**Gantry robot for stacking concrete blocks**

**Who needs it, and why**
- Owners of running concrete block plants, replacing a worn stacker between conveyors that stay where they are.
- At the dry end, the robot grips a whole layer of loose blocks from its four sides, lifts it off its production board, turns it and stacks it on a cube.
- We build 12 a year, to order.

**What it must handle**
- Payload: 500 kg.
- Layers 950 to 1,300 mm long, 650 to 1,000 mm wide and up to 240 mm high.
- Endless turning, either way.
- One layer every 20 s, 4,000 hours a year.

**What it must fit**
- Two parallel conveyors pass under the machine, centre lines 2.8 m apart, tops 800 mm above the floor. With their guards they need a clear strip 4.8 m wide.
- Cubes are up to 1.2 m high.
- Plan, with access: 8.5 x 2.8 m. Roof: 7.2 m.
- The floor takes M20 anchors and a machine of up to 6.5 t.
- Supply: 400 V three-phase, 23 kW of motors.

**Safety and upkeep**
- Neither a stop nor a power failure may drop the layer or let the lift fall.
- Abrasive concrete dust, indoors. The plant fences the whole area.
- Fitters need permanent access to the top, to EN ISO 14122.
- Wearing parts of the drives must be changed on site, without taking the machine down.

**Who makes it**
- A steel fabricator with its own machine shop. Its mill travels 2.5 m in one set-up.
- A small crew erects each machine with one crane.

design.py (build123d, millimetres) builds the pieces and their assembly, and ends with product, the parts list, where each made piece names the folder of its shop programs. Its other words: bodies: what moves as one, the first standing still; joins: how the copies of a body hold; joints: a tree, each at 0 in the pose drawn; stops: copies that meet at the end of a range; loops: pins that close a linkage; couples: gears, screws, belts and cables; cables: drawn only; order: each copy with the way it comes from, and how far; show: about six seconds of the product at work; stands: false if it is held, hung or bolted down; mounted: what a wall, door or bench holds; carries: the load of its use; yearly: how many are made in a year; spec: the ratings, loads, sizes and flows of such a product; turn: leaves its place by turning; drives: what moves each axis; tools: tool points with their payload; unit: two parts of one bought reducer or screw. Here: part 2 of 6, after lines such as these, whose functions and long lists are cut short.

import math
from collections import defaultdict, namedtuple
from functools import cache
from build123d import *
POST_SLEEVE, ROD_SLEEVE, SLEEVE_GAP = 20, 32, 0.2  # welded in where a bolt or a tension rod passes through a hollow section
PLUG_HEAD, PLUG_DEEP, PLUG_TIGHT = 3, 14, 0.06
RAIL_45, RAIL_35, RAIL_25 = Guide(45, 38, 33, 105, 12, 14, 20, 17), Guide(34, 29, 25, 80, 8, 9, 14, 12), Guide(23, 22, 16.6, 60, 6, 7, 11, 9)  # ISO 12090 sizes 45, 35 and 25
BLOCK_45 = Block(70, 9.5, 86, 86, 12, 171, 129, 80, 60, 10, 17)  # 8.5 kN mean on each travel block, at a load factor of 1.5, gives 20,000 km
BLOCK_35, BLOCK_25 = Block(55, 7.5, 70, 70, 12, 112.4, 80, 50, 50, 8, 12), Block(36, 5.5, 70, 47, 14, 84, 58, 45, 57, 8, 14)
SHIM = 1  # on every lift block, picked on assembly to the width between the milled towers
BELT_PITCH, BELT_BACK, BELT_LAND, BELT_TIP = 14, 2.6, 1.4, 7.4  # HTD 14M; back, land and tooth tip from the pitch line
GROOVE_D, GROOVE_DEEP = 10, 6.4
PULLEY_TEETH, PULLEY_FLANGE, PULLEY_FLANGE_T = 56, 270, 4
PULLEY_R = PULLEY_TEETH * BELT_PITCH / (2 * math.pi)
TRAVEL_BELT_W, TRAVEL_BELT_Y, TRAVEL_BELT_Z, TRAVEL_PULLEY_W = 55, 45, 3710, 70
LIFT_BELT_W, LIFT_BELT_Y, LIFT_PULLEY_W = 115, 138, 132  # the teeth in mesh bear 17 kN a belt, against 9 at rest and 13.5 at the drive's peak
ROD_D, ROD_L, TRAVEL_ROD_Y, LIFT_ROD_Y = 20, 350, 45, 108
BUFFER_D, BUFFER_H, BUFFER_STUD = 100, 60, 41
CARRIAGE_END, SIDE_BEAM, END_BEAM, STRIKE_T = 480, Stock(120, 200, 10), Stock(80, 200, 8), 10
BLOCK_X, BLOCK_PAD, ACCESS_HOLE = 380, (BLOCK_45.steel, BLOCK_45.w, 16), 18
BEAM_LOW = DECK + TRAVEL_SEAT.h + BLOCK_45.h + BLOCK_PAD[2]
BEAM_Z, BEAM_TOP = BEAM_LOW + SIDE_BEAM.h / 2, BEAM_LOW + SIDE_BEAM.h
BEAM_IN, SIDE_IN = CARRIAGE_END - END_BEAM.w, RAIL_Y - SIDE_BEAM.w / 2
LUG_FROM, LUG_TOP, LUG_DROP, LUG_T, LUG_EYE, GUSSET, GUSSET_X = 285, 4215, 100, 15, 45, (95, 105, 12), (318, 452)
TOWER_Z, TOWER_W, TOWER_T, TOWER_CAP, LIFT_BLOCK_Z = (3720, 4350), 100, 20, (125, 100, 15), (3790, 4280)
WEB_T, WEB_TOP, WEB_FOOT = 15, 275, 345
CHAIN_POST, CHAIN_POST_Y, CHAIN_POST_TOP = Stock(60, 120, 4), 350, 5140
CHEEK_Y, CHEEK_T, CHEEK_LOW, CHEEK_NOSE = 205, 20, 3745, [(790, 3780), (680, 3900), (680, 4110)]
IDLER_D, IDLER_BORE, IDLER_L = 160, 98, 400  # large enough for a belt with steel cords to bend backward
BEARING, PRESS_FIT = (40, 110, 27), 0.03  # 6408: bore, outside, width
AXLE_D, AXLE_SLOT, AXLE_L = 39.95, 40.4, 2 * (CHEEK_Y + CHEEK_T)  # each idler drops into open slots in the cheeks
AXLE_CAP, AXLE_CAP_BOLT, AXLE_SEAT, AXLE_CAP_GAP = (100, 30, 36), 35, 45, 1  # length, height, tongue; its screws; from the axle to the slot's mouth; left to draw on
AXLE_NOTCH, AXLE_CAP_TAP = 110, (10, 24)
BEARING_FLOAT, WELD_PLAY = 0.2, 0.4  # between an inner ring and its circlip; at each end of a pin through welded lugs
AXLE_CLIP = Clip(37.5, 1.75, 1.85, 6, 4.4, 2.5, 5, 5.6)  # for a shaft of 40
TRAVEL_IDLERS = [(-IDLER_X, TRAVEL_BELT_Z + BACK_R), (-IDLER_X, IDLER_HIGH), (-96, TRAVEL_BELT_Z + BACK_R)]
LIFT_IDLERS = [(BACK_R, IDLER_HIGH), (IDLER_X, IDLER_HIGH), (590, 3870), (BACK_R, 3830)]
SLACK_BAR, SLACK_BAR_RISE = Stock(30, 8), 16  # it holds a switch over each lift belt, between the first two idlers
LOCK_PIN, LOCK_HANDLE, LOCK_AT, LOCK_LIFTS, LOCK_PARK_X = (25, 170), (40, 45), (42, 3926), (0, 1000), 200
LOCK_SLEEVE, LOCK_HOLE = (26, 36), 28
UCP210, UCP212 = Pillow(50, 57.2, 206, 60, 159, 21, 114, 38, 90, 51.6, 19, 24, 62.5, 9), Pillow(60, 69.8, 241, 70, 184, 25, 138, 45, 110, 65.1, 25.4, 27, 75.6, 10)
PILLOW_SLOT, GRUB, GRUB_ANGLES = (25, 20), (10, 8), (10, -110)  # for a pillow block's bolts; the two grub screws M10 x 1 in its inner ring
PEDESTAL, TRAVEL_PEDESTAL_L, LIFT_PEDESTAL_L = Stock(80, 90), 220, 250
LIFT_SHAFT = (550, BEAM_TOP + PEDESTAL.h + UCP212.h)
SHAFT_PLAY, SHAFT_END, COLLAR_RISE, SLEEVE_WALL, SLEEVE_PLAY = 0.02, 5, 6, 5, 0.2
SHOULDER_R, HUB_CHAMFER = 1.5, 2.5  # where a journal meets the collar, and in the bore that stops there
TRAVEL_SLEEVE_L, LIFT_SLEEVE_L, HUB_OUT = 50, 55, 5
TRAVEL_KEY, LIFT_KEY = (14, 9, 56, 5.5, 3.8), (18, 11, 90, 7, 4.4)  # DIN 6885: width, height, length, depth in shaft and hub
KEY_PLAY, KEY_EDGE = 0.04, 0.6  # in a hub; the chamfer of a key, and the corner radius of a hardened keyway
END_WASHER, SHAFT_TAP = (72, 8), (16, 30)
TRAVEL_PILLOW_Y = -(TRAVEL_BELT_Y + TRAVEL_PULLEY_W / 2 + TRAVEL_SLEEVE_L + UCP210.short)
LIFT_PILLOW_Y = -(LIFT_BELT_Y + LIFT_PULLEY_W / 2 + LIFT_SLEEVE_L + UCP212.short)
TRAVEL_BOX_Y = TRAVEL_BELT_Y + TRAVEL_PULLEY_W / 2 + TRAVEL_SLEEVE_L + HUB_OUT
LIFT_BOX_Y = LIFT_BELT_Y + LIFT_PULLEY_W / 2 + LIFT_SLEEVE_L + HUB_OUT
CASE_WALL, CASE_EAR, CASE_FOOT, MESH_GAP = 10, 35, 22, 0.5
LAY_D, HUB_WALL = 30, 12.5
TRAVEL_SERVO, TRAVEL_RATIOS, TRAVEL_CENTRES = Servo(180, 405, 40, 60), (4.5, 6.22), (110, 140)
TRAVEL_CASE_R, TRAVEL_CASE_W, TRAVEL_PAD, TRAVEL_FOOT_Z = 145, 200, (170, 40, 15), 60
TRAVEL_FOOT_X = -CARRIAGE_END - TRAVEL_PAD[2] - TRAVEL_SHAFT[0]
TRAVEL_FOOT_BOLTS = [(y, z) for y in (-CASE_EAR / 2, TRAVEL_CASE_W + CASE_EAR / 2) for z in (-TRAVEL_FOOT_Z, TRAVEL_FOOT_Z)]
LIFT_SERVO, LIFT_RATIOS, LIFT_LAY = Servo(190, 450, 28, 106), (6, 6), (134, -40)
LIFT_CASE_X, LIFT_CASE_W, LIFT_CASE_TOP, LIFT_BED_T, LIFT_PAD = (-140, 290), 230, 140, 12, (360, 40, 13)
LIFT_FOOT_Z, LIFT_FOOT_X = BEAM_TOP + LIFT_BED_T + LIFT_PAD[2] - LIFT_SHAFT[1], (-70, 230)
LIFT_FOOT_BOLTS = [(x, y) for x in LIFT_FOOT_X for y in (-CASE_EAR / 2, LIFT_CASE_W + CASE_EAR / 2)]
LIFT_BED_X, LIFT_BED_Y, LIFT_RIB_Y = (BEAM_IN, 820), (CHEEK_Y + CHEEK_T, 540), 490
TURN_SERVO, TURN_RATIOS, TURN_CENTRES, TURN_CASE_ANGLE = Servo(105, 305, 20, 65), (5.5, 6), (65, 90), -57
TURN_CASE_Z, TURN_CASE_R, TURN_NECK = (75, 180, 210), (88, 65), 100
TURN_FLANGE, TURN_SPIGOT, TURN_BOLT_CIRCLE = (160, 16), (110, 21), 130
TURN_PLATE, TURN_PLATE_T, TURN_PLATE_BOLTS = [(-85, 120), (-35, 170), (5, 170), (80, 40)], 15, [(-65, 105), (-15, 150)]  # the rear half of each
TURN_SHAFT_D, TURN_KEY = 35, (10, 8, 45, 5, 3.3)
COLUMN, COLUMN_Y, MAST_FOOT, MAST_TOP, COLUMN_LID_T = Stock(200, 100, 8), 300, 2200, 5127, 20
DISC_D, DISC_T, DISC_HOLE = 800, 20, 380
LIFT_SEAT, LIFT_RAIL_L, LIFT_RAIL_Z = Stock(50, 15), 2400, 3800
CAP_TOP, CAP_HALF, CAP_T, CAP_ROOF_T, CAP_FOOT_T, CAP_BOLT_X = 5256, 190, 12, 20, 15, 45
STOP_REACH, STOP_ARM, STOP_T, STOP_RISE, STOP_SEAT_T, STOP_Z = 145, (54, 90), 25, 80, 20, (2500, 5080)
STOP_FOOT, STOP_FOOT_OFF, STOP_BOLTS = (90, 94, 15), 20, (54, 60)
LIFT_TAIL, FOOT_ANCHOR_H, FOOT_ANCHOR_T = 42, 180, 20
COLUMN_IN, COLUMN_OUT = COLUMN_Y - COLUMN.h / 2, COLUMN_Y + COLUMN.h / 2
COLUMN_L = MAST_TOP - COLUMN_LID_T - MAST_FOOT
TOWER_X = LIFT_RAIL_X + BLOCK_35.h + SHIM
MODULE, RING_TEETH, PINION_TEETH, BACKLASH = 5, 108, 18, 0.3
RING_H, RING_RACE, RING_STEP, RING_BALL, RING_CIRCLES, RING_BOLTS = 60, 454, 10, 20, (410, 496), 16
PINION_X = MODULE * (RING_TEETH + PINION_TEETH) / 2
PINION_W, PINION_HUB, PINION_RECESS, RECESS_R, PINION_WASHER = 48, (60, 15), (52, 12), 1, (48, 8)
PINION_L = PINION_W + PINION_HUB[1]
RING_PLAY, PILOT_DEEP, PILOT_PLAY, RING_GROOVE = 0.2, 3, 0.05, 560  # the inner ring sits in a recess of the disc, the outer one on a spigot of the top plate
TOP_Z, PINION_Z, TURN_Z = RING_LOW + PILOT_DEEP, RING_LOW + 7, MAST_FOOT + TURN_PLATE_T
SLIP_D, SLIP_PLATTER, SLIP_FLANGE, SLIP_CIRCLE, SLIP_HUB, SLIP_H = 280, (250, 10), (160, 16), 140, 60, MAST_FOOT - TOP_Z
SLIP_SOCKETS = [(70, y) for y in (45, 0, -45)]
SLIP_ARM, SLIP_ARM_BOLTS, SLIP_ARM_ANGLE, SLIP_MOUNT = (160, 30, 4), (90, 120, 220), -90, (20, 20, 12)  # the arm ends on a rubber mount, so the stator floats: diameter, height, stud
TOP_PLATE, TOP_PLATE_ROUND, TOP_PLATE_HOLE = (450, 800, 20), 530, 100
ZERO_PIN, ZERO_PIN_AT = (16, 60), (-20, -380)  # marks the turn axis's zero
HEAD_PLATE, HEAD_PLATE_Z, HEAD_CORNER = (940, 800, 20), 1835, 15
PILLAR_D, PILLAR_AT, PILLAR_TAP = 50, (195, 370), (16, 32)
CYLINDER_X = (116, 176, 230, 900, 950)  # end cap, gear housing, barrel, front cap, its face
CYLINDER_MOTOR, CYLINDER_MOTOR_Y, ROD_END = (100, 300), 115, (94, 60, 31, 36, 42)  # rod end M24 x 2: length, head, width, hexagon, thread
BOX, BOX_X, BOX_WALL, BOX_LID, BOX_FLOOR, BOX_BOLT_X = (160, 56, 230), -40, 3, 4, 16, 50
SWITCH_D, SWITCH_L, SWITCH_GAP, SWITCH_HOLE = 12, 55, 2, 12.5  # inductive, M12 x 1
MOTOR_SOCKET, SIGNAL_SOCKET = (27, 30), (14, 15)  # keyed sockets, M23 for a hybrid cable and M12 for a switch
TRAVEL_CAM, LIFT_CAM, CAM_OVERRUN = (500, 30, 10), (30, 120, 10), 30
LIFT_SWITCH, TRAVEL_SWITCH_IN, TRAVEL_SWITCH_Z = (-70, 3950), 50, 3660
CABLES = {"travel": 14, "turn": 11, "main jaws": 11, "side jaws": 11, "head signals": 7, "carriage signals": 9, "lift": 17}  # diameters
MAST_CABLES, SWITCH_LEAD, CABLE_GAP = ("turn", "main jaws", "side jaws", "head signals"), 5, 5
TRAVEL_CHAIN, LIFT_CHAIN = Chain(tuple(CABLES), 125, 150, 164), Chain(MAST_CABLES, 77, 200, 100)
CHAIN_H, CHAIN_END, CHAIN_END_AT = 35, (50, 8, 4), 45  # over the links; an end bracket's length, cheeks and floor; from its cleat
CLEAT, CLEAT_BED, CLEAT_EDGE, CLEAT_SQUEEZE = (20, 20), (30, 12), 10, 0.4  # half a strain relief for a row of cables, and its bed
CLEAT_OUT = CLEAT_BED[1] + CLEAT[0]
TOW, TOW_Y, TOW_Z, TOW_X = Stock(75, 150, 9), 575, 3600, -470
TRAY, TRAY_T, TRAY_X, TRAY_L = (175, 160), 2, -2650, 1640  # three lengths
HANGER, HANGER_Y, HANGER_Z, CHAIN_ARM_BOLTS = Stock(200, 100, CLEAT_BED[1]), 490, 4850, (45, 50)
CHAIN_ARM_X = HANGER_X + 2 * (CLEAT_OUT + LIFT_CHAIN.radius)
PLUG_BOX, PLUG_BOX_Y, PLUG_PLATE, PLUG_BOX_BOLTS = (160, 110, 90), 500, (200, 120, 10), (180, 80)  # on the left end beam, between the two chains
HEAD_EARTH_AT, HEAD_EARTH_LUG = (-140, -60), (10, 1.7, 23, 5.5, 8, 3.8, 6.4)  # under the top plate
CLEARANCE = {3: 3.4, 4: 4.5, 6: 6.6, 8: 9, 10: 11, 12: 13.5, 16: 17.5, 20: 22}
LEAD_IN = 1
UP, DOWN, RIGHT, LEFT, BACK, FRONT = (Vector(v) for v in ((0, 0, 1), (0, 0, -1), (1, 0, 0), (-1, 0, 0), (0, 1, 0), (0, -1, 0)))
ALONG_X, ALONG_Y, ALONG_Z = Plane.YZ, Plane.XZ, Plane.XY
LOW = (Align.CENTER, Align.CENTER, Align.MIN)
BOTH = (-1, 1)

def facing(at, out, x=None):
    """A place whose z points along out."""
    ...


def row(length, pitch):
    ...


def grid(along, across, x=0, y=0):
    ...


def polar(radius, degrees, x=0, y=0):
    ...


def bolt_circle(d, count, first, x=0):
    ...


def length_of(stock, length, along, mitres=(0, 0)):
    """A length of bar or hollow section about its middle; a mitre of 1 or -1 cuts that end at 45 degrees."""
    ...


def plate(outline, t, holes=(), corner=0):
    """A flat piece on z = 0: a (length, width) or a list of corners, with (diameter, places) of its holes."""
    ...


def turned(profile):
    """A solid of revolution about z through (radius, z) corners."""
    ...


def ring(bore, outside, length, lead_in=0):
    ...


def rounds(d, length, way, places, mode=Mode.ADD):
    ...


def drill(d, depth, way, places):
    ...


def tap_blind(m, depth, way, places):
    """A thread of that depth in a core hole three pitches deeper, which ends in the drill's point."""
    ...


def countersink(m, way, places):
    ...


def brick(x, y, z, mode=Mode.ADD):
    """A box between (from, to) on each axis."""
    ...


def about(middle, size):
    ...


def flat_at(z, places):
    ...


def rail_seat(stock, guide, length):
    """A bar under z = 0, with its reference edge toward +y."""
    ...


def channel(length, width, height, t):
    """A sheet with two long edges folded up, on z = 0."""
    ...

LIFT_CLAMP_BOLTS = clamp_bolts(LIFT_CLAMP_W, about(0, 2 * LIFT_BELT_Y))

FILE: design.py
# ================================================================ carriage
BLOCK_BOLTS, TRAVEL_BLOCK_BOLTS = (grid(block.along, block.across) for block in (BLOCK_35, BLOCK_45))


def side_beam(holds_pin):
    spots = [(s * BLOCK_X + x, y) for s in BOTH for x, y in TRAVEL_BLOCK_BOLTS]
    with BuildPart() as beam:
        add(length_of(SIDE_BEAM, 2 * (CARRIAGE_END - STRIKE_T), ALONG_X))
        drill(CLEARANCE[10], SIDE_BEAM.wall, UP, flat_at(-SIDE_BEAM.h / 2, spots))
        drill(ACCESS_HOLE, SIDE_BEAM.wall, DOWN, flat_at(SIDE_BEAM.h / 2, spots))  # for the key
        if holds_pin:
            drill(LOCK_SLEEVE[0], SIDE_BEAM.wall, DOWN, [(LOCK_PARK_X, 0, SIDE_BEAM.h / 2)])
    return beam.part


def make_front_side_beam():
    return side_beam(False)


def make_rear_side_beam():
    return side_beam(True)


def make_strike_plate():
    return plate((SIDE_BEAM.w, SIDE_BEAM.h), STRIKE_T, corner=2 * SIDE_BEAM.wall)


def make_end_beam():
    return length_of(END_BEAM, 2 * SIDE_IN, ALONG_Y)


def make_block_pad():
    return plate(BLOCK_PAD[:2], BLOCK_PAD[2], [(CLEARANCE[10], TRAVEL_BLOCK_BOLTS)])


def make_runner_shim():
    return plate((BLOCK_35.steel, BLOCK_35.w), SHIM, [(CLEARANCE[8], BLOCK_BOLTS)], corner=3)


def make_lifting_lug():
    high = LUG_TOP - BEAM_TOP
    outline = [(LUG_FROM, -LUG_DROP), (BEAM_IN, -LUG_DROP), (BEAM_IN, 0), (CARRIAGE_END, 0), (CARRIAGE_END, high), (LUG_FROM, high)]
    return plate([(x - BEAM_IN, z) for x, z in outline], LUG_T, [(LUG_EYE, [(sum(GUSSET_X) / 2 - BEAM_IN, high / 2)])])


def make_gusset():
    return plate([(0, 0), (GUSSET[0], 0), (GUSSET[0], 10), (10, GUSSET[1]), (0, GUSSET[1])], GUSSET[2])


def make_tower_face():
    middle = sum(TOWER_Z) / 2
    return plate((TOWER_W, TOWER_Z[1] - TOWER_Z[0]), TOWER_T, [(CLEARANCE[8], [(y, z - middle + u) for z in LIFT_BLOCK_Z for u, y in BLOCK_BOLTS])])


def make_tower_web():
    root = TOWER_X + TOWER_T
    outline = [(root, TOWER_Z[0]), (WEB_FOOT, TOWER_Z[0]), (BEAM_IN, BEAM_LOW), (BEAM_IN, BEAM_TOP), (WEB_TOP, TOWER_Z[1]), (root, TOWER_Z[1])]
    return plate([(x - root, z - BEAM_Z) for x, z in outline], WEB_T)


def make_tower_cap():
    return plate(TOWER_CAP[:2], TOWER_CAP[2], corner=5)


AXLE_OFF = (AXLE_SLOT - AXLE_D) / 2  # the axle lies on the bottom of its slot


def slot_way(z):
    """The upper idlers come out upward, the lower ones downward."""
    return 1 if z > BEAM_Z else -1


def cheek(hole, at):
    saddle = [(CARRIAGE_END, CHEEK_NOSE[-1][1]), (CARRIAGE_END, BEAM_LOW), (BEAM_IN, BEAM_LOW), (BEAM_IN, BEAM_TOP)]
    outline = [(-BEAM_IN, CHEEK_LOW), (CHEEK_NOSE[0][0], CHEEK_LOW), *CHEEK_NOSE, *saddle, (-BEAM_IN, BEAM_TOP)]
    axles = [(x, z - BEAM_Z, slot_way(z)) for x, z in TRAVEL_IDLERS + LIFT_IDLERS]
    with BuildPart() as side:
        with BuildSketch():
            Polygon(*[(x, z - BEAM_Z) for x, z in outline], align=None)
            with Locations((at[0], at[1] - BEAM_Z)):
                Circle(hole / 2, mode=Mode.SUBTRACT)
            with Locations(*[Pos(x, y) * Rot(0, 0, 90 - 90 * way) for x, y, way in axles]):
                with Locations((0, AXLE_OFF + AXLE_SEAT)):
                    SlotCenterToCenter(2 * AXLE_SEAT, AXLE_SLOT, rotation=90, mode=Mode.SUBTRACT)
                with Locations((0, AXLE_SEAT)):
                    Rectangle(AXLE_NOTCH, AXLE_NOTCH, align=(Align.CENTER, Align.MIN), mode=Mode.SUBTRACT)
        extrude(amount=CHEEK_T, dir=UP)
        for x, y, way in axles:
            tap_blind(*AXLE_CAP_TAP, FRONT * way, [(x + s * AXLE_CAP_BOLT, y + way * AXLE_SEAT, CHEEK_T / 2) for s in BOTH])
    return side.part


def make_front_cheek():
    return cheek(SWITCH_HOLE, LIFT_SWITCH)


def make_rear_cheek():
    return cheek(LOCK_HOLE, LOCK_AT)


@cache
def make_axle_cap():
    """About its axle, with y toward the slot's mouth."""
    (length, high, tongue), foot, standing = AXLE_CAP, AXLE_SEAT + AXLE_CAP_GAP, (Align.CENTER, Align.MIN)
    with BuildPart() as cap:
        with BuildSketch():
            Rectangle(tongue, foot, align=standing)
            with Locations((0, foot)):
                Rectangle(length, high, align=standing)
            with Locations((0, -AXLE_OFF)):
                Circle(AXLE_SLOT / 2, mode=Mode.SUBTRACT)
        extrude(amount=CHEEK_T)
        drill(CLEARANCE[10], high, BACK, [(s * AXLE_CAP_BOLT, foot, CHEEK_T / 2) for s in BOTH])
    return cap.part


def make_slack_switch_bar():
    return plate((SLACK_BAR.w, 2 * CHEEK_Y), SLACK_BAR.h, [(SWITCH_HOLE, [(0, s * LIFT_BELT_Y) for s in BOTH])])


def make_locking_pin():
    (d, length), (handle, high) = LOCK_PIN, LOCK_HANDLE
    return stepped((d, -length, 0), (handle, 0, high), (handle / 3, high, high + 5))


def pedestal(length, pillow):
    with BuildPart() as bar:
        add(length_of(PEDESTAL, length, ALONG_X))
        tap_blind(16, 32, DOWN, [(s * pillow.bolts / 2, 0, PEDESTAL.h / 2) for s in BOTH])
    return bar.part


def make_travel_pedestal():
    return pedestal(TRAVEL_PEDESTAL_L, UCP210)


def make_lift_pedestal():
    return pedestal(LIFT_PEDESTAL_L, UCP212)


def make_travel_gearbox_pad():
    return plate(TRAVEL_PAD[:2], TRAVEL_PAD[2], [(12, [(s * TRAVEL_FOOT_Z, 0) for s in BOTH])])


def make_lift_gearbox_pad():
    return plate(LIFT_PAD[:2], LIFT_PAD[2], [(16, [(x - sum(LIFT_FOOT_X) / 2, 0) for x in LIFT_FOOT_X])])


def make_lift_gearbox_bed():
    (x0, x1), (y0, y1) = [x - LIFT_SHAFT[0] for x in LIFT_BED_X], [y - LIFT_BOX_Y for y in LIFT_BED_Y]
    return plate([(x0, y0), (x1, y0), (x1, y1), (x0, y1)], LIFT_BED_T, [(16, LIFT_FOOT_BOLTS)])


def make_bed_rib():
    reach = LIFT_BED_X[1] - CARRIAGE_END - 10
    return plate([(0, 0), (0, -180), (20, -180), (reach, -20), (reach, 0)], WEB_T)


def make_chain_post():
    return length_of(CHAIN_POST, CHAIN_POST_TOP - PLUG_HEAD - BEAM_TOP, ALONG_Z)


def angle_bar(stock, length, along):
    with BuildPart() as angle:
        with BuildSketch(along):
            Polygon((0, 0), (stock.w, 0), (stock.w, stock.wall), (stock.wall, stock.wall), (stock.wall, stock.h), (0, stock.h), align=None)
        extrude(amount=length / 2, both=True)
    return angle.part


TOW_L = BEAM_LOW - TOW_Z - CLEAT_OUT


def make_tow_arm():
    with BuildPart() as arm:
        add(angle_bar(TOW, TOW_L, ALONG_Z))
        drill(SWITCH_HOLE, TOW.wall, BACK, [(TRAVEL_SWITCH_IN, 0, BEAM_LOW - TRAVEL_SWITCH_Z - TOW_L / 2)])
    return arm.part


def make_cable_tray():
    return channel(TRAY_L, *TRAY, TRAY_T)


def cable_row(chain):
    """Where each cable lies across a chain or a cleat."""
    sizes = [CABLES[name] + CABLE_GAP for name in chain.cables]
    return {name: sum(sizes[:k]) + (sizes[k] - sum(sizes)) / 2 for k, name in enumerate(chain.cables)}


def cleat_bolts(chain):
    return [(s * (chain.cleat / 2 - CLEAT_EDGE), 0) for s in BOTH]


def chain_end_bolts(chain):
    return [(s * (chain.inner / 2 - CLEAT_EDGE), CHAIN_END_AT) for s in BOTH]


CHAIN_BED_Y = (-CLEAT_BED[0] / 2, CHAIN_END_AT + CHAIN_END[0] / 2 + 5)  # y runs from the cleat toward the chain


def chain_bed(chain, across):
    (left, right), (back, front) = across, CHAIN_BED_Y
    return plate([(left, back), (right, back), (right, front), (left, front)], CLEAT_BED[1], [(6, cleat_bolts(chain) + chain_end_bolts(chain))], corner=3)


def make_cleat_bed():
    return plate((TRAVEL_CHAIN.cleat, CLEAT_BED[0]), CLEAT_BED[1], [(6, cleat_bolts(TRAVEL_CHAIN))], corner=3)


def make_mast_cleat_bed():
    return plate((LIFT_CHAIN.cleat, CLEAT_BED[0]), CLEAT_BED[1], [(6, cleat_bolts(LIFT_CHAIN))], corner=3)


def make_chain_bed():
    return chain_bed(TRAVEL_CHAIN, about(0, TRAVEL_CHAIN.cleat))


def make_cable_hanger():
    root = HANGER_Y - CHAIN_POST_Y
    return chain_bed(LIFT_CHAIN, (root - HANGER.w, root))


CHAIN_ARM_Z = HANGER_Z - sum(CHAIN_BED_Y) / 2
CHAIN_ARM_SPOTS = grid(*CHAIN_ARM_BOLTS, CHAIN_ARM_X - 60, CHAIN_ARM_Z)  # on the rear column's back


def make_chain_arm():
    """An angle whose long leg runs along x, away from the column."""
    with BuildPart() as arm:
        add(angle_bar(HANGER, CHAIN_BED_Y[1] - CHAIN_BED_Y[0], ALONG_Z))
        drill(6, HANGER.wall, BACK, [(HANGER_Y - COLUMN_OUT + u, 0, HANGER_Z - CHAIN_ARM_Z - v) for u, v in cleat_bolts(LIFT_CHAIN) + chain_end_bolts(LIFT_CHAIN)])
        drill(CLEARANCE[8], HANGER.wall, RIGHT, [(0, CHAIN_ARM_X - x, z - CHAIN_ARM_Z) for x, z in CHAIN_ARM_SPOTS])
    return arm.part


def cleat_half(chain):
    high, t = CLEAT
    with BuildPart() as half:
        with BuildSketch():
            Rectangle(chain.cleat, high, align=(Align.CENTER, Align.MAX))
            for name, x in cable_row(chain).items():
                with Locations((x, 0)):
                    Circle((CABLES[name] - CLEAT_SQUEEZE) / 2, mode=Mode.SUBTRACT)
        extrude(amount=t)
        drill(CLEARANCE[6], high, FRONT, flat_at(t / 2, cleat_bolts(chain)))
    return half.part


def make_cable_cleat():
    return cleat_half(TRAVEL_CHAIN)


def make_mast_cleat():
    return cleat_half(LIFT_CHAIN)


def chain_end(chain):
    """The bracket and last link of an energy chain, on z = 0."""
    length, wall, floor = CHAIN_END
    with BuildPart() as bracket:
        brick(about(0, chain.inner + 2 * wall), about(CHAIN_END_AT, length), (0, floor))
        for x in (chain.inner / 2, -chain.inner / 2 - wall):
            with BuildSketch(Plane.YZ.offset(x)):
                with Locations((CHAIN_END_AT, 0)):
                    Rectangle(length, CLEAT[0] + CHAIN_H / 2, align=(Align.CENTER, Align.MIN))
                with Locations((CHAIN_END_AT + length / 2, CLEAT[0])):
                    Circle(CHAIN_H / 2)
            extrude(amount=wall)
        drill(CLEARANCE[6], floor, UP, flat_at(0, chain_end_bolts(chain)))
    return bracket.part


def make_travel_chain_end():
    return chain_end(TRAVEL_CHAIN)


def make_lift_chain_end():
    return chain_end(LIFT_CHAIN)


# The plug box's sockets: across it, up or down, and out from its back. Those of the two chains' cables stand in the outer row.
PLUG_ROWS, PLUG_PITCH = (22, 62), (20, 31)
PLUGS_IN = dict(zip(TRAVEL_CHAIN.cables[1:-1], [(u, -1, PLUG_ROWS[1]) for u in row(5 * PLUG_PITCH[1], PLUG_PITCH[1])[::-1]]))
PLUGS_OUT = dict(zip(MAST_CABLES, [(u, 1, PLUG_ROWS[1]) for u in row(4 * PLUG_PITCH[1], PLUG_PITCH[1])[::-1]]))
SWITCH_PLUGS = {name: (k * PLUG_PITCH[0], way, PLUG_ROWS[0]) for name, k, way in (("rear belt", 3, 1), ("lift", 2, 1), ("front belt", 1, 1), ("travel", 3, -1))}


def make_plug_plate():
    return plate(PLUG_PLATE[:2], PLUG_PLATE[2], [(6, grid(*PLUG_BOX_BOLTS))], corner=5)


def make_plug_box():
    w, h, deep = PLUG_BOX
    with BuildPart() as box:
        add(plate((PLUG_BOX_BOLTS[0] + 16, h), 4, [(CLEARANCE[6], grid(*PLUG_BOX_BOLTS))], corner=5))
        add(plate((w, h), deep, corner=6))
        for socket, spots in ((MOTOR_SOCKET, [*PLUGS_IN.values(), *PLUGS_OUT.values()]), (SIGNAL_SOCKET, SWITCH_PLUGS.values())):
            for u, way, out in spots:
                rounds(*socket, BACK * way, [(u, way * h / 2, out)])
    return box.part


def make_travel_cam():
    return plate(TRAVEL_CAM[:2], TRAVEL_CAM[2])


def make_lift_cam():
    return plate(LIFT_CAM[:2], LIFT_CAM[2])


def idler_profile():
    r, bore, seat, end, floor = IDLER_D / 2, IDLER_BORE / 2, (BEARING[1] - PRESS_FIT) / 2, IDLER_L / 2, IDLER_L / 2 - BEARING[2]
    half = [(bore, floor), (seat, floor), (seat, end - LEAD_IN), (seat + LEAD_IN, end), (r - LEAD_IN, end), (r, end - LEAD_IN)]
    return half + [(x, -z) for x, z in half[::-1]]


def make_idler():
    return turned(idler_profile())


CLIP_Y = IDLER_L / 2 + BEARING_FLOAT


def make_idler_axle():
    r, end, floor, outer = AXLE_D / 2, AXLE_L / 2, AXLE_CLIP.groove / 2, CLIP_Y + AXLE_CLIP.slot
    half = [(r, CLIP_Y), (floor, CLIP_Y), (floor, outer), (r, outer), (r, end - LEAD_IN), (r - LEAD_IN, end), (0, end)]
    return turned(half + [(x, -z) for x, z in half[::-1]])


def raceway(play):
    r, middle = BEARING[0] / 2 + 8 + play, BEARING[2] / 2
    return [(r, middle - 6), (r - 3, middle), (r, middle + 6)]


def make_bearing_outer_ring():
    (_, outside, w), race = BEARING, raceway(0.03)
    seal, land = race[0][0], outside / 2 - 7
    return turned([(seal, 1), *race, (seal, w - 1), (land, w - 1), (land, w), (outside / 2, w), (outside / 2, 0), (land, 0), (land, 1)])


def make_bearing_inner_ring():
    (bore, _, w), race = BEARING, raceway(0)
    return turned([(bore / 2, 0), (race[0][0], 0), *race, (race[0][0], w), (bore / 2, w)])


def circlip(clip):
    inner, across = clip.groove / 2, (clip.gap + clip.wide) / 2
    down, hanging = math.sqrt((inner + clip.lug - clip.eye) ** 2 - across ** 2), (Align.CENTER, Align.MAX)
    with BuildPart() as spring:
        with BuildSketch():
            with Locations((0, 0.2 * clip.back)):
                Circle(inner + 0.8 * clip.back)  # it thins toward its lugs
            with Locations(*[(s * across, -0.6 * inner) for s in BOTH]):
                Rectangle(clip.wide, inner + clip.lug, align=hanging)
            Circle(inner + clip.lug, mode=Mode.INTERSECT)
            Circle(inner, mode=Mode.SUBTRACT)
            Rectangle(clip.gap, inner + 2 * clip.lug, align=hanging, mode=Mode.SUBTRACT)
            with Locations(*[(s * across, -down) for s in BOTH]):
                Circle(clip.eye / 2, mode=Mode.SUBTRACT)  # for the pliers
        extrude(amount=clip.t)
    return spring.part


def make_axle_circlip():
    return circlip(AXLE_CLIP)


# ================================================================ pulley shafts
Shaft = namedtuple("Shaft", "d front collar rear key keys")  # front end, half the collar and rear end along it; where its keys lie
TRAVEL_AXLE = Shaft(UCP210.bore, TRAVEL_PILLOW_Y + UCP210.short - UCP210.ring - SHAFT_END, TRAVEL_BELT_Y - TRAVEL_PULLEY_W / 2, TRAVEL_BOX_Y + TRAVEL_CASE_W + HUB_OUT - 1,
                    TRAVEL_KEY, (-TRAVEL_BELT_Y, TRAVEL_BELT_Y, TRAVEL_BOX_Y + 50, TRAVEL_BOX_Y + 150))
LIFT_AXLE = Shaft(UCP212.bore, LIFT_PILLOW_Y + UCP212.short - UCP212.ring - SHAFT_END, LIFT_BELT_Y - LIFT_PULLEY_W / 2, LIFT_BOX_Y + LIFT_CASE_W + HUB_OUT - 1,
                  LIFT_KEY, (-LIFT_BELT_Y, LIFT_BELT_Y, LIFT_BOX_Y + 55, LIFT_BOX_Y + 170))


def shaft_profile(shaft):
    r, big = (shaft.d - SHAFT_PLAY) / 2, shaft.d / 2 + COLLAR_RISE
    return [(0, shaft.front), (r - LEAD_IN, shaft.front), (r, shaft.front + LEAD_IN), (r, -shaft.collar), (big, -shaft.collar),
            (big, shaft.collar), (r, shaft.collar), (r, shaft.rear - LEAD_IN), (r - LEAD_IN, shaft.rear), (0, shaft.rear)]


def key_bar(key):
    """A parallel key along z, on x = 0."""
    with BuildPart() as feather:
        with BuildSketch(Plane.YZ):
            SlotOverall(key[2], key[0], rotation=90)
        extrude(amount=key[1])
        chamfer(feather.edges().group_by(Axis.X)[-1], KEY_EDGE)
    return feather.part


def keyway(d, key, low, high):
    brick((0, d / 2 + key[4]), about(0, key[0] + KEY_PLAY), (low, high), Mode.SUBTRACT)


def pulley_shaft(shaft):
    with BuildPart() as spindle:
        add(turned(shaft_profile(shaft)))
        fillet(spindle.edges().filter_by(GeomType.CIRCLE).filter_by(lambda edge: abs(edge.center().Z) < shaft.collar + 1 and edge.radius < shaft.d / 2), SHOULDER_R)
        with Locations(*[(shaft.d / 2 - shaft.key[3], 0, z) for z in shaft.keys]):
            add(key_bar(shaft.key), mode=Mode.SUBTRACT)
        tap_blind(*SHAFT_TAP, DOWN, [(0, 0, shaft.rear)])
    return spindle.part


def make_travel_shaft():
    return pulley_shaft(TRAVEL_AXLE)


def make_lift_shaft():
    return pulley_shaft(LIFT_AXLE)


def make_travel_key():
    return key_bar(TRAVEL_KEY)


def make_lift_key():
    return key_bar(LIFT_KEY)


def make_travel_sleeve():
    return ring(UCP210.bore + SLEEVE_PLAY, UCP210.bore + 2 * SLEEVE_WALL, TRAVEL_SLEEVE_L)


def make_lift_sleeve():
    return ring(UCP212.bore + SLEEVE_PLAY, UCP212.bore + 2 * SLEEVE_WALL, LIFT_SLEEVE_L)


def make_shaft_washer():
    return ring(CLEARANCE[16], *END_WASHER)


def pulley(width, belt, shaft):
    land = PULLEY_R - BELT_LAND - 0.05
    with BuildPart() as wheel:
        with BuildSketch(Plane.XY.offset(-belt / 2 - 1)):
            Circle(land)
            with PolarLocations(land, PULLEY_TEETH):
                SlotOverall(2 * GROOVE_DEEP, GROOVE_D, mode=Mode.SUBTRACT)
        extrude(amount=belt + 2)
        for way in (UP, DOWN):
            rounds(PULLEY_FLANGE, PULLEY_FLANGE_T, way, [way * (belt / 2 + 1)])
            rounds(1.9 * shaft.d, width / 2, way, [(0, 0, 0)])
        drill(shaft.d, width, UP, [(0, 0, -width / 2)])
        chamfer(wheel.edges(Select.LAST).filter_by(GeomType.CIRCLE), HUB_CHAMFER)
        keyway(shaft.d, shaft.key, *about(0, width))
    return wheel.part


@cache
def make_travel_pulley():
    return pulley(TRAVEL_PULLEY_W, TRAVEL_BELT_W, TRAVEL_AXLE)


@cache
def make_lift_pulley():
    return pulley(LIFT_PULLEY_W, LIFT_BELT_W, LIFT_AXLE)


def pillow_housing(pillow):
    hub, toe = pillow.top - pillow.h, pillow.foot / 2
    with BuildPart() as housing:
        with BuildSketch():
            RectangleRounded(pillow.length, pillow.w, 0.3 * pillow.w)
        extrude(amount=pillow.foot)
        fillet(housing.edges().group_by(Axis.Z)[-1], 2)
        with BuildSketch(Plane.XZ):
            with Locations((0, pillow.h)):
                Circle(hub)
            Polygon((-1.12 * hub, toe), (1.12 * hub, toe), (hub, pillow.h), (-hub, pillow.h), align=None)
        extrude(amount=pillow.body / 2, both=True)
        with Locations(Pos(0, 0, pillow.h) * Rot(0, 40, 0)):  # grease nipple
            Cylinder(3.5, hub + 3, align=LOW)
            Cylinder(2.2, hub + 7, align=LOW)
        with Locations((0, 0, pillow.h)):
            Sphere(pillow.seat / 2 + 0.2, mode=Mode.SUBTRACT)  # the insert swivels in this seat
        with Locations((0, pillow.body / 2, pillow.h)):
            Box(pillow.outer + 0.6, pillow.body, pillow.seat + 0.4, mode=Mode.SUBTRACT)  # and goes in here, turned on edge
        Box(1.7 * hub, pillow.w - 14, 0.6 * pillow.foot, mode=Mode.SUBTRACT)
        with BuildSketch():
            with Locations(*[(s * pillow.bolts / 2, 0) for s in BOTH]):
                SlotOverall(*PILLOW_SLOT)
        extrude(amount=pillow.foot, mode=Mode.SUBTRACT)
    return housing.part


def pillow_outer_ring(pillow):
    with BuildPart() as outer:
        Sphere(pillow.seat / 2)
        Cylinder(pillow.seat, pillow.outer, mode=Mode.INTERSECT)
        Cylinder(pillow.rim / 2 + 0.05, pillow.outer, mode=Mode.SUBTRACT)
        with Locations(*[(0, 0, s * pillow.outer / 2) for s in BOTH]):
            Cylinder(0.2 * pillow.rim + 0.3 * pillow.seat, 2.4, mode=Mode.SUBTRACT)  # down to the seals
    return Pos(0, 0, pillow.h) * Rot(90, 0, 0) * outer.part


def grub_seats(pillow):
    """Where the two grub screws of an inner ring meet the shaft, with z pointing outward."""
    return [Pos(0, pillow.short - pillow.ring + pillow.grub, pillow.h) * Rot(0, turn, 0) * Pos(0, 0, pillow.bore / 2) for turn in GRUB_ANGLES]


def pillow_inner_ring(pillow):
    with BuildPart() as inner:
        with Locations(facing((0, pillow.short, pillow.h), FRONT, RIGHT)):
            add(ring(0, pillow.rim, pillow.ring, 0.6))
        drill(pillow.bore, pillow.ring, FRONT, [(0, pillow.short, pillow.h)])
        with Locations(*grub_seats(pillow)):
            Cylinder(GRUB[0] / 2, 2 * GRUB[1], mode=Mode.SUBTRACT)
    return inner.part


def make_travel_pillow_grub_screw():
    return make_set_screw(*GRUB)


def make_lift_pillow_grub_screw():
    return make_set_screw(*GRUB)


def make_travel_pillow_block():
    return pillow_housing(UCP210)


def make_travel_pillow_outer_ring():
    return pillow_outer_ring(UCP210)


def make_travel_pillow_inner_ring():
    return pillow_inner_ring(UCP210)


def make_lift_pillow_block():
    return pillow_housing(UCP212)


def make_lift_pillow_outer_ring():
    return pillow_outer_ring(UCP212)


def make_lift_pillow_inner_ring():
    return pillow_inner_ring(UCP212)


def servo_housing(servo, terminal, socket):
    """A square servo motor from its flange along z; terminal: the (x, y, z) spans of its terminal box."""
    a, l = servo.side, servo.length
    with BuildPart() as housing:
        for side, low, high in ((a, 0, 0.06), (a - 6, 0.06, 0.08), (a, 0.08, 0.66), (a - 6, 0.66, 0.67), (a, 0.67, 1)):
            with BuildSketch(Plane.XY.offset(low * l)) as section:
                Rectangle(side, side)
                chamfer(section.vertices(), 0.1 * a)
            extrude(amount=(high - low) * l)
        brick(*terminal)
        rounds(*MOTOR_SOCKET, socket[1], socket[:1])
        drill(0.84 * a, 0.6 * l, UP, [(0, 0, 0.05 * l)])
        drill(0.84 * a, 0.28 * l, UP, [(0, 0, 0.7 * l)])
        drill(0.2 * a + 0.1, 0.7 * l, UP, [(0, 0, 0)])
    return housing.part


def servo_insert(servo, bore, outside, low, high):
    """A ring inside a motor, in fractions of its side and length."""
    with BuildPart() as insert:
        with Locations((0, 0, low * servo.length)):
            add(ring(bore * servo.side, outside * servo.side, (high - low) * servo.length))
    return insert.part


def servo_stator(servo):
    return servo_insert(servo, 0.52, 0.84, 0.1, 0.6)


def servo_brake(servo):
    return servo_insert(servo, 0.21, 0.8, 0.7, 0.85)


def servo_encoder(servo):
    return servo_insert(servo, 0.21, 0.45, 0.85, 0.95)


def servo_rotor(servo):
    with BuildPart() as rotor:
        rounds(0.2 * servo.side, 0.94 * servo.length, UP, [(0, 0, 0)])
        rounds(0.5 * servo.side, 0.44 * servo.length, UP, [(0, 0, 0.13 * servo.length)])
        rounds(servo.pinion, servo.reach, DOWN, [(0, 0, 0)])
    return rotor.part


def stepped(*steps, shaft=None):
    """Cylinders (diameter, from, to) along z; bored and keyed if it sits on a shaft."""
    with BuildPart() as gear:
        for d, low, high in steps:
            rounds(d, high - low, UP, [(0, 0, low)])
        if shaft:
            drill(shaft.d, steps[0][2] - steps[0][1], UP, [(0, 0, steps[0][1])])
            keyway(shaft.d, shaft.key, *steps[0][1:])
    return gear.part


def gear_pair(centres, ratio):
    """The diameters of pinion and wheel."""
    return 2 * centres / (1 + ratio), 2 * centres * ratio / (1 + ratio) - 2 * MESH_GAP


TRAVEL_LAY_X, TRAVEL_MOTOR_X = -TRAVEL_CENTRES[1], -sum(TRAVEL_CENTRES)
TRAVEL_TERMINAL = ((-170, -85), (-75, 75), (25, 185))
LIFT_TERMINAL, LIFT_MOTOR_Y = ((-80, 80), (90, 200), (150, 350)), LIFT_CASE_W / 2
TURN_TERMINAL = ((48, 95), (-25, 25), (150, 205))
TRAVEL_SOCKET, LIFT_SOCKET = ((-130, TRAVEL_TERMINAL[1][0], 105), FRONT), ((LIFT_TERMINAL[0][1], 145, 250), RIGHT)  # place and way
TURN_SOCKET, CYLINDER_SOCKET = ((72, TURN_TERMINAL[1][1], 178), BACK), ((CYLINDER_X[2] + CYLINDER_MOTOR[1], CYLINDER_MOTOR_Y, 0), RIGHT)
TURN_LAY, TURN_MOTOR = polar(TURN_CENTRES[1], TURN_CASE_ANGLE), polar(sum(TURN_CENTRES), TURN_CASE_ANGLE)
TURN_BOLTS = bolt_circle(TURN_BOLT_CIRCLE, 4, 45 + TURN_CASE_ANGLE)


def gear_case(outline, corner, depth, shaft, lay):
    """A hollow case from y = 0 to depth, with the bores of its output and lay shaft."""
    with BuildPart() as case:
        with BuildSketch(Plane.XZ) as side:
            Polygon(*outline, align=None)
            fillet(side.vertices().sort_by(Axis.X)[:corner[0]], corner[1])
        extrude(amount=depth, dir=BACK)
        with BuildSketch(Plane.XZ.offset(-CASE_WALL)):
            add(side.sketch_local)
            offset(amount=-CASE_WALL)
        extrude(amount=depth - 2 * CASE_WALL, dir=BACK, mode=Mode.SUBTRACT)
        rounds(2.2 * shaft.d, depth + 4, BACK, [(0, -2, 0)])  # bearing bosses
        drill(2.2 * shaft.d, depth - 2 * CASE_WALL, BACK, [(0, CASE_WALL, 0)])
        drill(shaft.d + 2 * HUB_WALL + 0.1, depth + 4, BACK, [(0, -2, 0)])
        drill(LAY_D + 0.1, depth - 6, BACK, [(lay[0], 3, lay[1])])
    return case.part

def make_travel_gearbox():
    r, nose = TRAVEL_CASE_R, TRAVEL_MOTOR_X - TRAVEL_CASE_R
    with BuildPart() as case:
        add(gear_case([(TRAVEL_FOOT_X, -r), (TRAVEL_FOOT_X, r), (nose, r), (nose, -r)], (2, r - 15), TRAVEL_CASE_W, TRAVEL_AXLE, (TRAVEL_LAY_X, 0)))
        for y in (-CASE_EAR, TRAVEL_CASE_W):
            brick((TRAVEL_FOOT_X - CASE_FOOT, TRAVEL_FOOT_X), (y, y + CASE_EAR), about(0, TRAVEL_PAD[0]))
        drill(CLEARANCE[12], CASE_FOOT, LEFT, [(TRAVEL_FOOT_X, y, z) for y, z in TRAVEL_FOOT_BOLTS])
        drill(TRAVEL_SERVO.pinion + 4, CASE_WALL, BACK, [(TRAVEL_MOTOR_X, 0, 0)])
    return case.part


def make_travel_lay_shaft():
    return stepped((LAY_D, 3.1, TRAVEL_CASE_W - 3.1), (gear_pair(TRAVEL_CENTRES[0], TRAVEL_RATIOS[0])[1], 20, 60), (gear_pair(TRAVEL_CENTRES[1], TRAVEL_RATIOS[1])[0], 60, 170))


def make_travel_output():
    return stepped((UCP210.bore + 2 * HUB_WALL, -HUB_OUT, TRAVEL_CASE_W + HUB_OUT), (gear_pair(TRAVEL_CENTRES[1], TRAVEL_RATIOS[1])[1], 110, 160), shaft=TRAVEL_AXLE)


def make_travel_motor():
    return servo_housing(TRAVEL_SERVO, TRAVEL_TERMINAL, TRAVEL_SOCKET)


def make_travel_stator():
    return servo_stator(TRAVEL_SERVO)


def make_travel_rotor():
    return servo_rotor(TRAVEL_SERVO)


def make_travel_brake():
    return servo_brake(TRAVEL_SERVO)


def make_travel_encoder():
    return servo_encoder(TRAVEL_SERVO)


def make_lift_gearbox():
    (left, right), top = LIFT_CASE_X, LIFT_CASE_TOP
    outline = [(left, LIFT_FOOT_Z), (right, LIFT_FOOT_Z), (right, top - 80), (right - 60, top - 40), (80, top - 35), (20, top), (left, top)]
    with BuildPart() as case:
        add(gear_case(outline, (2, 40), LIFT_CASE_W, LIFT_AXLE, LIFT_LAY))
        for y in (-CASE_EAR, LIFT_CASE_W):
            brick((left + 40, right - 30), (y, y + CASE_EAR), (LIFT_FOOT_Z, LIFT_FOOT_Z + CASE_FOOT))
        drill(CLEARANCE[16], CASE_FOOT, UP, flat_at(LIFT_FOOT_Z, LIFT_FOOT_BOLTS))
        drill(LIFT_SERVO.pinion + 4, CASE_WALL, LEFT, [(right, LIFT_MOTOR_Y, LIFT_LAY[1])])
    return case.part


def make_lift_lay_shaft():
    face = LIFT_MOTOR_Y - LIFT_SERVO.pinion / 2 - MESH_GAP  # of the bevel wheel
    return stepped((LAY_D, 3.1, LIFT_CASE_W - 3.1), (LIFT_SERVO.pinion * LIFT_RATIOS[0], face - 35, face), (gear_pair(math.hypot(*LIFT_LAY), LIFT_RATIOS[1])[0], face, 210))


def make_lift_output():
    return stepped((UCP212.bore + 2 * HUB_WALL, -HUB_OUT, LIFT_CASE_W + HUB_OUT), (gear_pair(math.hypot(*LIFT_LAY), LIFT_RATIOS[1])[1], 140, 205), shaft=LIFT_AXLE)


def make_lift_motor():
    (front, _), (low, high), (near, far) = LIFT_TERMINAL
    top, end = LIFT_SERVO.side / 2, LIFT_SERVO.length
    with BuildPart() as motor:
        add(servo_housing(LIFT_SERVO, LIFT_TERMINAL, LIFT_SOCKET))
        drill(32, 3, RIGHT, [(front, (low + high) / 2, (near + far) / 2 + z) for z in row(165, 55)])  # blanked cable entries
        rounds(24, 25, BACK, [(0, top, end - 70)])  # the lever that releases the brake by hand
        brick(about(0, 16), (top + 17, top + 25), (end - 70, end))
    return motor.part


def make_lift_stator():
    return servo_stator(LIFT_SERVO)


def make_lift_rotor():
    return servo_rotor(LIFT_SERVO)


def make_lift_brake():
    return servo_brake(LIFT_SERVO)


def make_lift_encoder():
    return servo_encoder(LIFT_SERVO)


def make_turn_gearbox():
    low, high, top = TURN_CASE_Z
    with BuildPart() as case:
        rounds(*TURN_FLANGE, UP, [(0, 0, 0)])
        rounds(*TURN_SPIGOT, DOWN, [(0, 0, 0)])
        chamfer(case.edges().sort_by(Axis.Z)[0], LEAD_IN)
        rounds(TURN_NECK, low, UP, [(0, 0, 0)])
        with BuildSketch(Plane.XY.offset(TURN_FLANGE[1])):  # ribs
            for angle in (0, 90):
                Rectangle(TURN_FLANGE[0] - 14, 10, rotation=TURN_CASE_ANGLE + angle)
        extrude(amount=low - TURN_FLANGE[1])
        for wall, mode in ((0, Mode.ADD), (CASE_WALL - 2, Mode.SUBTRACT)):
            with BuildSketch(Plane.XY.offset(low + wall)):
                SlotCenterPoint(polar(sum(TURN_CENTRES) / 4, TURN_CASE_ANGLE), (0, 0), 2 * (TURN_CASE_R[0] - wall))
                SlotCenterPoint(polar(sum(TURN_CENTRES) / 2, TURN_CASE_ANGLE), (0, 0), 2 * (TURN_CASE_R[1] - wall))
            extrude(amount=high - low - 2 * wall, mode=mode)
        rounds(TURN_SERVO.side, top - high, UP, [(*TURN_MOTOR, high)])
        drill(TURN_SERVO.pinion + 4, top - high + CASE_WALL, DOWN, [(*TURN_MOTOR, top)])
        drill(TURN_SHAFT_D + 10.1, high - 3 + TURN_SPIGOT[1], UP, [(0, 0, -TURN_SPIGOT[1])])
        drill(LAY_D / 2 + 0.1, high - low - 6, UP, [(*TURN_LAY, low + 3)])
        drill(8, TURN_FLANGE[1], UP, flat_at(0, TURN_BOLTS))
    return case.part


def make_turn_lay_shaft():
    low, high, _ = TURN_CASE_Z
    return stepped((LAY_D / 2, low + 3.1, high - 3.1), (gear_pair(TURN_CENTRES[0], TURN_RATIOS[0])[1], high - 35, high - 12), (gear_pair(TURN_CENTRES[1], TURN_RATIOS[1])[0], low + 12, high - 35))


TURN_SHAFT_END, TURN_SHOULDER = PINION_Z + PINION_RECESS[1] + 1 - TURN_Z, PINION_Z + PINION_L - TURN_Z
TURN_KEY_AT = (TURN_SHAFT_D / 2 - TURN_KEY[3], 0, (TURN_SHAFT_END + TURN_SHOULDER) / 2)


def make_turn_output():
    low, high, _ = TURN_CASE_Z
    with BuildPart() as output:
        add(stepped((TURN_SHAFT_D - SHAFT_PLAY, TURN_SHAFT_END, TURN_SHOULDER), (TURN_SHAFT_D + 10, TURN_SHOULDER, high - 3.1), (gear_pair(TURN_CENTRES[1], TURN_RATIOS[1])[1], low + 15, low + 55)))
        with Locations(TURN_KEY_AT):
            add(key_bar(TURN_KEY), mode=Mode.SUBTRACT)
        drill(10, 26, UP, [(0, 0, TURN_SHAFT_END)])
    return output.part


def make_turn_motor():
    with BuildPart() as motor:
        add(servo_housing(TURN_SERVO, TURN_TERMINAL, TURN_SOCKET))
        rounds(26, 10, FRONT, [(0, -TURN_SERVO.side / 2, TURN_SOCKET[0][2])])  # a blanked cable entry
    return motor.part


def make_turn_stator():
    return servo_stator(TURN_SERVO)


def make_turn_rotor():
    return servo_rotor(TURN_SERVO)


def make_turn_brake():
    return servo_brake(TURN_SERVO)


def make_turn_encoder():
    return servo_encoder(TURN_SERVO)


# ================================================================ mast
TURN_PLATE_SPOTS = [(x, s * y) for x, y in TURN_PLATE_BOLTS for s in BOTH]
STOP_SPOTS = grid(*STOP_BOLTS, 0, STOP_FOOT_OFF)  # across the column, and toward the buffer
RING_SPOTS = [bolt_circle(d, RING_BOLTS, 180 / RING_BOLTS) for d in RING_CIRCLES]


def column(rear):
    middle = MAST_FOOT + COLUMN_L / 2
    with BuildPart() as tube:
        add(length_of(COLUMN, COLUMN_L, ALONG_Z))
        for s in BOTH:
            drill(8, COLUMN.wall, LEFT * s, [(s * COLUMN.w / 2, y, z + toward * u - middle) for z, toward in zip(STOP_Z, (1, -1)) for y, u in STOP_SPOTS])
        if rear:
            drill(8, COLUMN.wall, FRONT, [(x, COLUMN.h / 2, z - middle) for x, z in CHAIN_ARM_SPOTS])
            drill(LOCK_SLEEVE[1] + SLEEVE_GAP, COLUMN.h, FRONT, [(LOCK_AT[0], COLUMN.h / 2, LOCK_AT[1] - lift - middle) for lift in LOCK_LIFTS])
    return tube.part


def make_front_column():
    return column(False)


def make_rear_column():
    return column(True)


def make_column_lid():
    return plate((COLUMN.w, COLUMN.h), COLUMN_LID_T, [(16, [(s * CAP_BOLT_X, 0) for s in BOTH])], corner=2 * COLUMN.wall)


def make_lock_sleeve():
    return ring(*LOCK_SLEEVE, COLUMN.h)


def make_lift_rail_seat():
    return rail_seat(LIFT_SEAT, RAIL_35, LIFT_RAIL_L)


DISC_PILOT, TOP_PILOT, TURN_BORE = RING_RACE - RING_PLAY + PILOT_PLAY, RING_RACE - PILOT_PLAY, TURN_SPIGOT[0] + PILOT_PLAY


def make_foot_disc():
    with BuildPart() as disc:
        add(ring(DISC_HOLE, DISC_D, DISC_T))
        drill(DISC_PILOT, PILOT_DEEP, UP, [(0, 0, 0)])
        drill(TURN_BORE, DISC_T, UP, [(PINION_X, 0, 0)])
        drill(CLEARANCE[12], DISC_T, UP, flat_at(0, RING_SPOTS[0]))
        drill(10, DISC_T, UP, [(PINION_X + x, y, 0) for x, y in TURN_PLATE_SPOTS])
        drill(6, DISC_T, UP, [(*polar(SLIP_ARM_BOLTS[2], SLIP_ARM_ANGLE), 0)])
    return disc.part


def make_turn_drive_plate():
    outline = TURN_PLATE + [(x, -y) for x, y in TURN_PLATE[::-1]]
    with BuildPart() as carrier:
        add(plate(outline, TURN_PLATE_T, [(TURN_SPIGOT[0] + 0.4, [(0, 0)]), (CLEARANCE[8], TURN_BOLTS), (CLEARANCE[10], TURN_PLATE_SPOTS)], corner=10))
        countersink(8, UP, flat_at(0, TURN_BOLTS))
    return carrier.part


def make_foot_anchor():
    return plate((FOOT_ANCHOR_H, 2 * COLUMN_IN), FOOT_ANCHOR_T, [(10, LIFT_CLAMP_BOLTS)])


def make_cap_side():
    high = CAP_TOP - CAP_ROOF_T - MAST_TOP
    return plate([(-COLUMN_OUT, 0), (COLUMN_OUT, 0), (COLUMN_OUT, CAP_FOOT_T), (CAP_HALF, high), (-CAP_HALF, high), (-COLUMN_OUT, CAP_FOOT_T)], CAP_T)


def make_cap_foot():
    return plate((COLUMN.w - 2 * CAP_T, COLUMN.h), CAP_FOOT_T, [(CLEARANCE[16], [(s * CAP_BOLT_X, 0) for s in BOTH])])


def make_cap_roof():
    return plate((COLUMN.w, 2 * CAP_HALF), CAP_ROOF_T, [(CLEARANCE[ROD_D], [(0, s * LIFT_ROD_Y) for s in BOTH])])


def make_stop_foot():
    return plate(STOP_FOOT[:2], STOP_FOOT[2], [(CLEARANCE[8], grid(*STOP_BOLTS))], corner=10)


def make_stop_elbow():
    low, (inner, outer), notch = STOP_ARM[0] / 2, about(STOP_REACH - STOP_FOOT[2], STOP_ARM[1]), BUFFER_STUD - STOP_SEAT_T + 4
    with BuildPart() as elbow:
        with BuildSketch() as shape:
            Polygon((0, -low), (outer, -low), (outer, STOP_RISE), (inner, STOP_RISE), (inner, low), (0, low), align=None)
            fillet(shape.vertices().sort_by_distance((outer, -low))[0], 85)
            fillet(shape.vertices().sort_by_distance((inner, low))[0], 30)
            with Locations(((inner + outer) / 2, STOP_RISE)):
                SlotOverall(2 * notch + 20, 20, rotation=90, mode=Mode.SUBTRACT)  # room for the buffer's stud
        extrude(amount=STOP_T, dir=UP)
    return elbow.part


def make_stop_seat():
    return ring(16, BUFFER_D - 4, STOP_SEAT_T)


# ================================================================ turning unit
def spur_gear(teeth, first):
    """Involute teeth of 20 degrees as a sketch; first: the angle of the first tooth, in pitches."""
    pitch = MODULE * teeth / 2
    base, root, tip = pitch * math.cos(math.radians(20)), pitch - 1.25 * MODULE, pitch + MODULE
    involute = lambda r: math.degrees(math.tan(a := math.acos(min(base / r, 1))) - a)
    half = lambda r: math.degrees((math.pi * MODULE - BACKLASH) / (4 * pitch)) + involute(pitch) - involute(r)
    start, count = max(base, root), 7 if base > root else 3
    radii = [start + (tip - start) * (k / (count - 1)) ** (1.5 if base > root else 1) for k in range(count)]
    nose, hobbed = 0.3 * MODULE, []  # the rounded corner of the hob's tooth, whose path shapes the root
    corner = math.pi * MODULE / 4 - 1.25 * MODULE * math.tan(math.radians(20)) + BACKLASH / 2 - 0.7 * nose
    for u in (k * MODULE for k in (0, 0.2, 0.5, 1, 1.7)):
        cut = Vector(u, root + nose) + Vector(u, root + nose - pitch).normalized() * nose
        hobbed.append((cut.length, 180 / teeth - math.degrees(math.atan(cut.X / cut.Y) - (u - corner) / pitch)))
    foot = hobbed[0][1] if base > root else half(root)
    with BuildLine() as tooth:
        for s in BOTH:
            flank = [polar(r, s * half(r)) for r in radii]
            Spline(*flank) if count > 3 else ThreePointArc(*flank)
            if base > root:
                Spline(*[polar(r, s * angle) for r, angle in hobbed], flank[0])
        ThreePointArc(*[polar(tip, s * half(tip)) for s in (-1, 0, 1)])
        ThreePointArc(polar(root, foot), polar(root, 180 / teeth), polar(root, 360 / teeth - foot))
    with BuildSketch() as gear:
        make_face([edge.rotate(Axis.Z, 360 * (k + first) / teeth) for k in range(teeth) for edge in tooth.edges()])
    return gear.sketch


def make_slewing_inner_ring():
    r, ball, middle = (RING_RACE - RING_PLAY) / 2, RING_BALL / 2, RING_H / 2
    with BuildPart() as inner:
        add(turned([(DISC_HOLE / 2, RING_STEP), (r, RING_STEP), (r, middle - ball), (r + ball, middle), (r, middle + ball), (r, RING_H - LEAD_IN), (r - LEAD_IN, RING_H), (DISC_HOLE / 2, RING_H)]))
        drill(12, 25, DOWN, flat_at(RING_H, RING_SPOTS[0]))
    return inner.part


def make_slewing_outer_ring():
    r, ball, middle = RING_RACE / 2, RING_BALL / 2, RING_H / 2
    with BuildPart() as outer:
        extrude(spur_gear(RING_TEETH, 0.5), amount=RING_H - RING_STEP, dir=UP)
        add(turned([(0, 0), (r + LEAD_IN, 0), (r, LEAD_IN), (r, middle - ball), (r + ball, middle), (r, middle + ball), (r, RING_H), (0, RING_H)]), mode=Mode.SUBTRACT)
        drill(12, 25, UP, flat_at(0, RING_SPOTS[1]))
    return outer.part


def make_pinion():
    with BuildPart() as pinion:
        extrude(spur_gear(PINION_TEETH, 0), amount=PINION_W, dir=UP)
        rounds(*PINION_HUB, UP, [(0, 0, PINION_W)])
        drill(TURN_SHAFT_D, PINION_L, UP, [(0, 0, 0)])
        drill(*PINION_RECESS, UP, [(0, 0, 0)])
        corners = [(PINION_RECESS[0] / 2, PINION_RECESS[1]), (PINION_HUB[0] / 2, PINION_W)]
        fillet([edge for edge in pinion.edges().filter_by(GeomType.CIRCLE) if (round(edge.radius, 2), round(edge.arc_center.Z, 2)) in corners], RECESS_R)
        with BuildSketch():
            RectangleRounded(TURN_SHAFT_D / 2 + TURN_KEY[4], TURN_KEY[0] + KEY_PLAY, KEY_EDGE, align=(Align.MIN, Align.CENTER))
        extrude(amount=PINION_L, mode=Mode.SUBTRACT)
    return pinion.part


def make_pinion_key():
    return key_bar(TURN_KEY)


def make_pinion_washer():
    with BuildPart() as washer:
        add(ring(CLEARANCE[10], *PINION_WASHER))
        countersink(10, UP, [(0, 0, 0)])
    return washer.part


SLIP_SPOTS, SLIP_TAP = bolt_circle(SLIP_CIRCLE, 4, 45), 13
SLIP_BOSSES = [polar(r, SLIP_ARM_ANGLE) for r in SLIP_ARM_BOLTS[:2]]


def make_slip_ring_rotor():
    middle = (SLIP_FLANGE[1] + SLIP_H) / 2
    with BuildPart() as rotor:
        add(stepped((SLIP_FLANGE[0], 0, SLIP_FLANGE[1]), (SLIP_HUB, 0, SLIP_H - 8), (SLIP_PLATTER[0], *about(middle, SLIP_PLATTER[1]))))
        rounds(TOP_PLATE_HOLE - PILOT_PLAY, 6, DOWN, [(0, 0, 0)])  # its spigot
        chamfer(rotor.edges().sort_by(Axis.Z)[0], LEAD_IN)
        drill(TOP_PLATE_HOLE - 12, 6, DOWN, [(0, 0, 0)])
        drill(6, SLIP_TAP, UP, flat_at(0, SLIP_SPOTS))
    return rotor.part


def make_slip_ring_stator():
    low, wall = SLIP_FLANGE[1] + 0.5, 8
    with BuildPart() as stator:
        rounds(SLIP_D, SLIP_H - low, UP, [(0, 0, low)])
        drill(SLIP_HUB + 0.1, SLIP_H - wall + 0.1, UP, [(0, 0, 0)])
        drill(SLIP_D - 2 * wall, SLIP_H - low - 2 * wall - 2, UP, [(0, 0, low + wall)])
        rounds(*MOTOR_SOCKET, UP, flat_at(SLIP_H, SLIP_SOCKETS))
        rounds(16, SLIP_MOUNT[1], UP, flat_at(SLIP_H, SLIP_BOSSES))
        drill(6, SLIP_TAP, DOWN, flat_at(SLIP_H + SLIP_MOUNT[1], SLIP_BOSSES))
    return stator.part


def make_slip_ring_mount():
    d, high, stud_l = SLIP_MOUNT
    with BuildPart() as mount:
        add(stepped((d, 0, high), (6, -stud_l, 0)))
        drill(6, 8, DOWN, [(0, 0, high)])
    return mount.part


SLIP_ARM_X = (SLIP_ARM_BOLTS[0] + SLIP_ARM_BOLTS[2]) / 2


def make_slip_ring_arm():
    return plate(SLIP_ARM[:2], SLIP_ARM[2], [(CLEARANCE[6], [(x - SLIP_ARM_X, 0) for x in SLIP_ARM_BOLTS])], corner=8)


# ================================================================ clamp frame
PILLARS = grid(2 * PILLAR_AT[0], 2 * PILLAR_AT[1])
BOX_Y = (BOX[1] - HEAD_PLATE[1]) / 2 + BOX_LID


def make_top_plate():
    with BuildPart() as top:
        add(plate(TOP_PLATE[:2], TOP_PLATE[2], [(CLEARANCE[16], PILLARS)], corner=10))
        rounds(TOP_PLATE_ROUND, TOP_PLATE[2], UP, [(0, 0, 0)])  # under the ring
        with BuildSketch(Plane.XY.offset(TOP_PLATE[2])):
            Circle(RING_GROOVE / 2)
            Circle(TOP_PILOT / 2, mode=Mode.SUBTRACT)
        extrude(amount=-PILOT_DEEP, mode=Mode.SUBTRACT)
        for d, spots in ((CLEARANCE[12], RING_SPOTS[1]), (CLEARANCE[6], SLIP_SPOTS), (6, [HEAD_EARTH_AT]), (ZERO_PIN[0], [ZERO_PIN_AT])):
            drill(d, TOP_PLATE[2], UP, flat_at(0, spots))
        drill(TOP_PLATE_HOLE, TOP_PLATE[2], UP, [(0, 0, 0)])
    return top.part


def make_zero_pin():
    return ring(0, *ZERO_PIN, LEAD_IN)
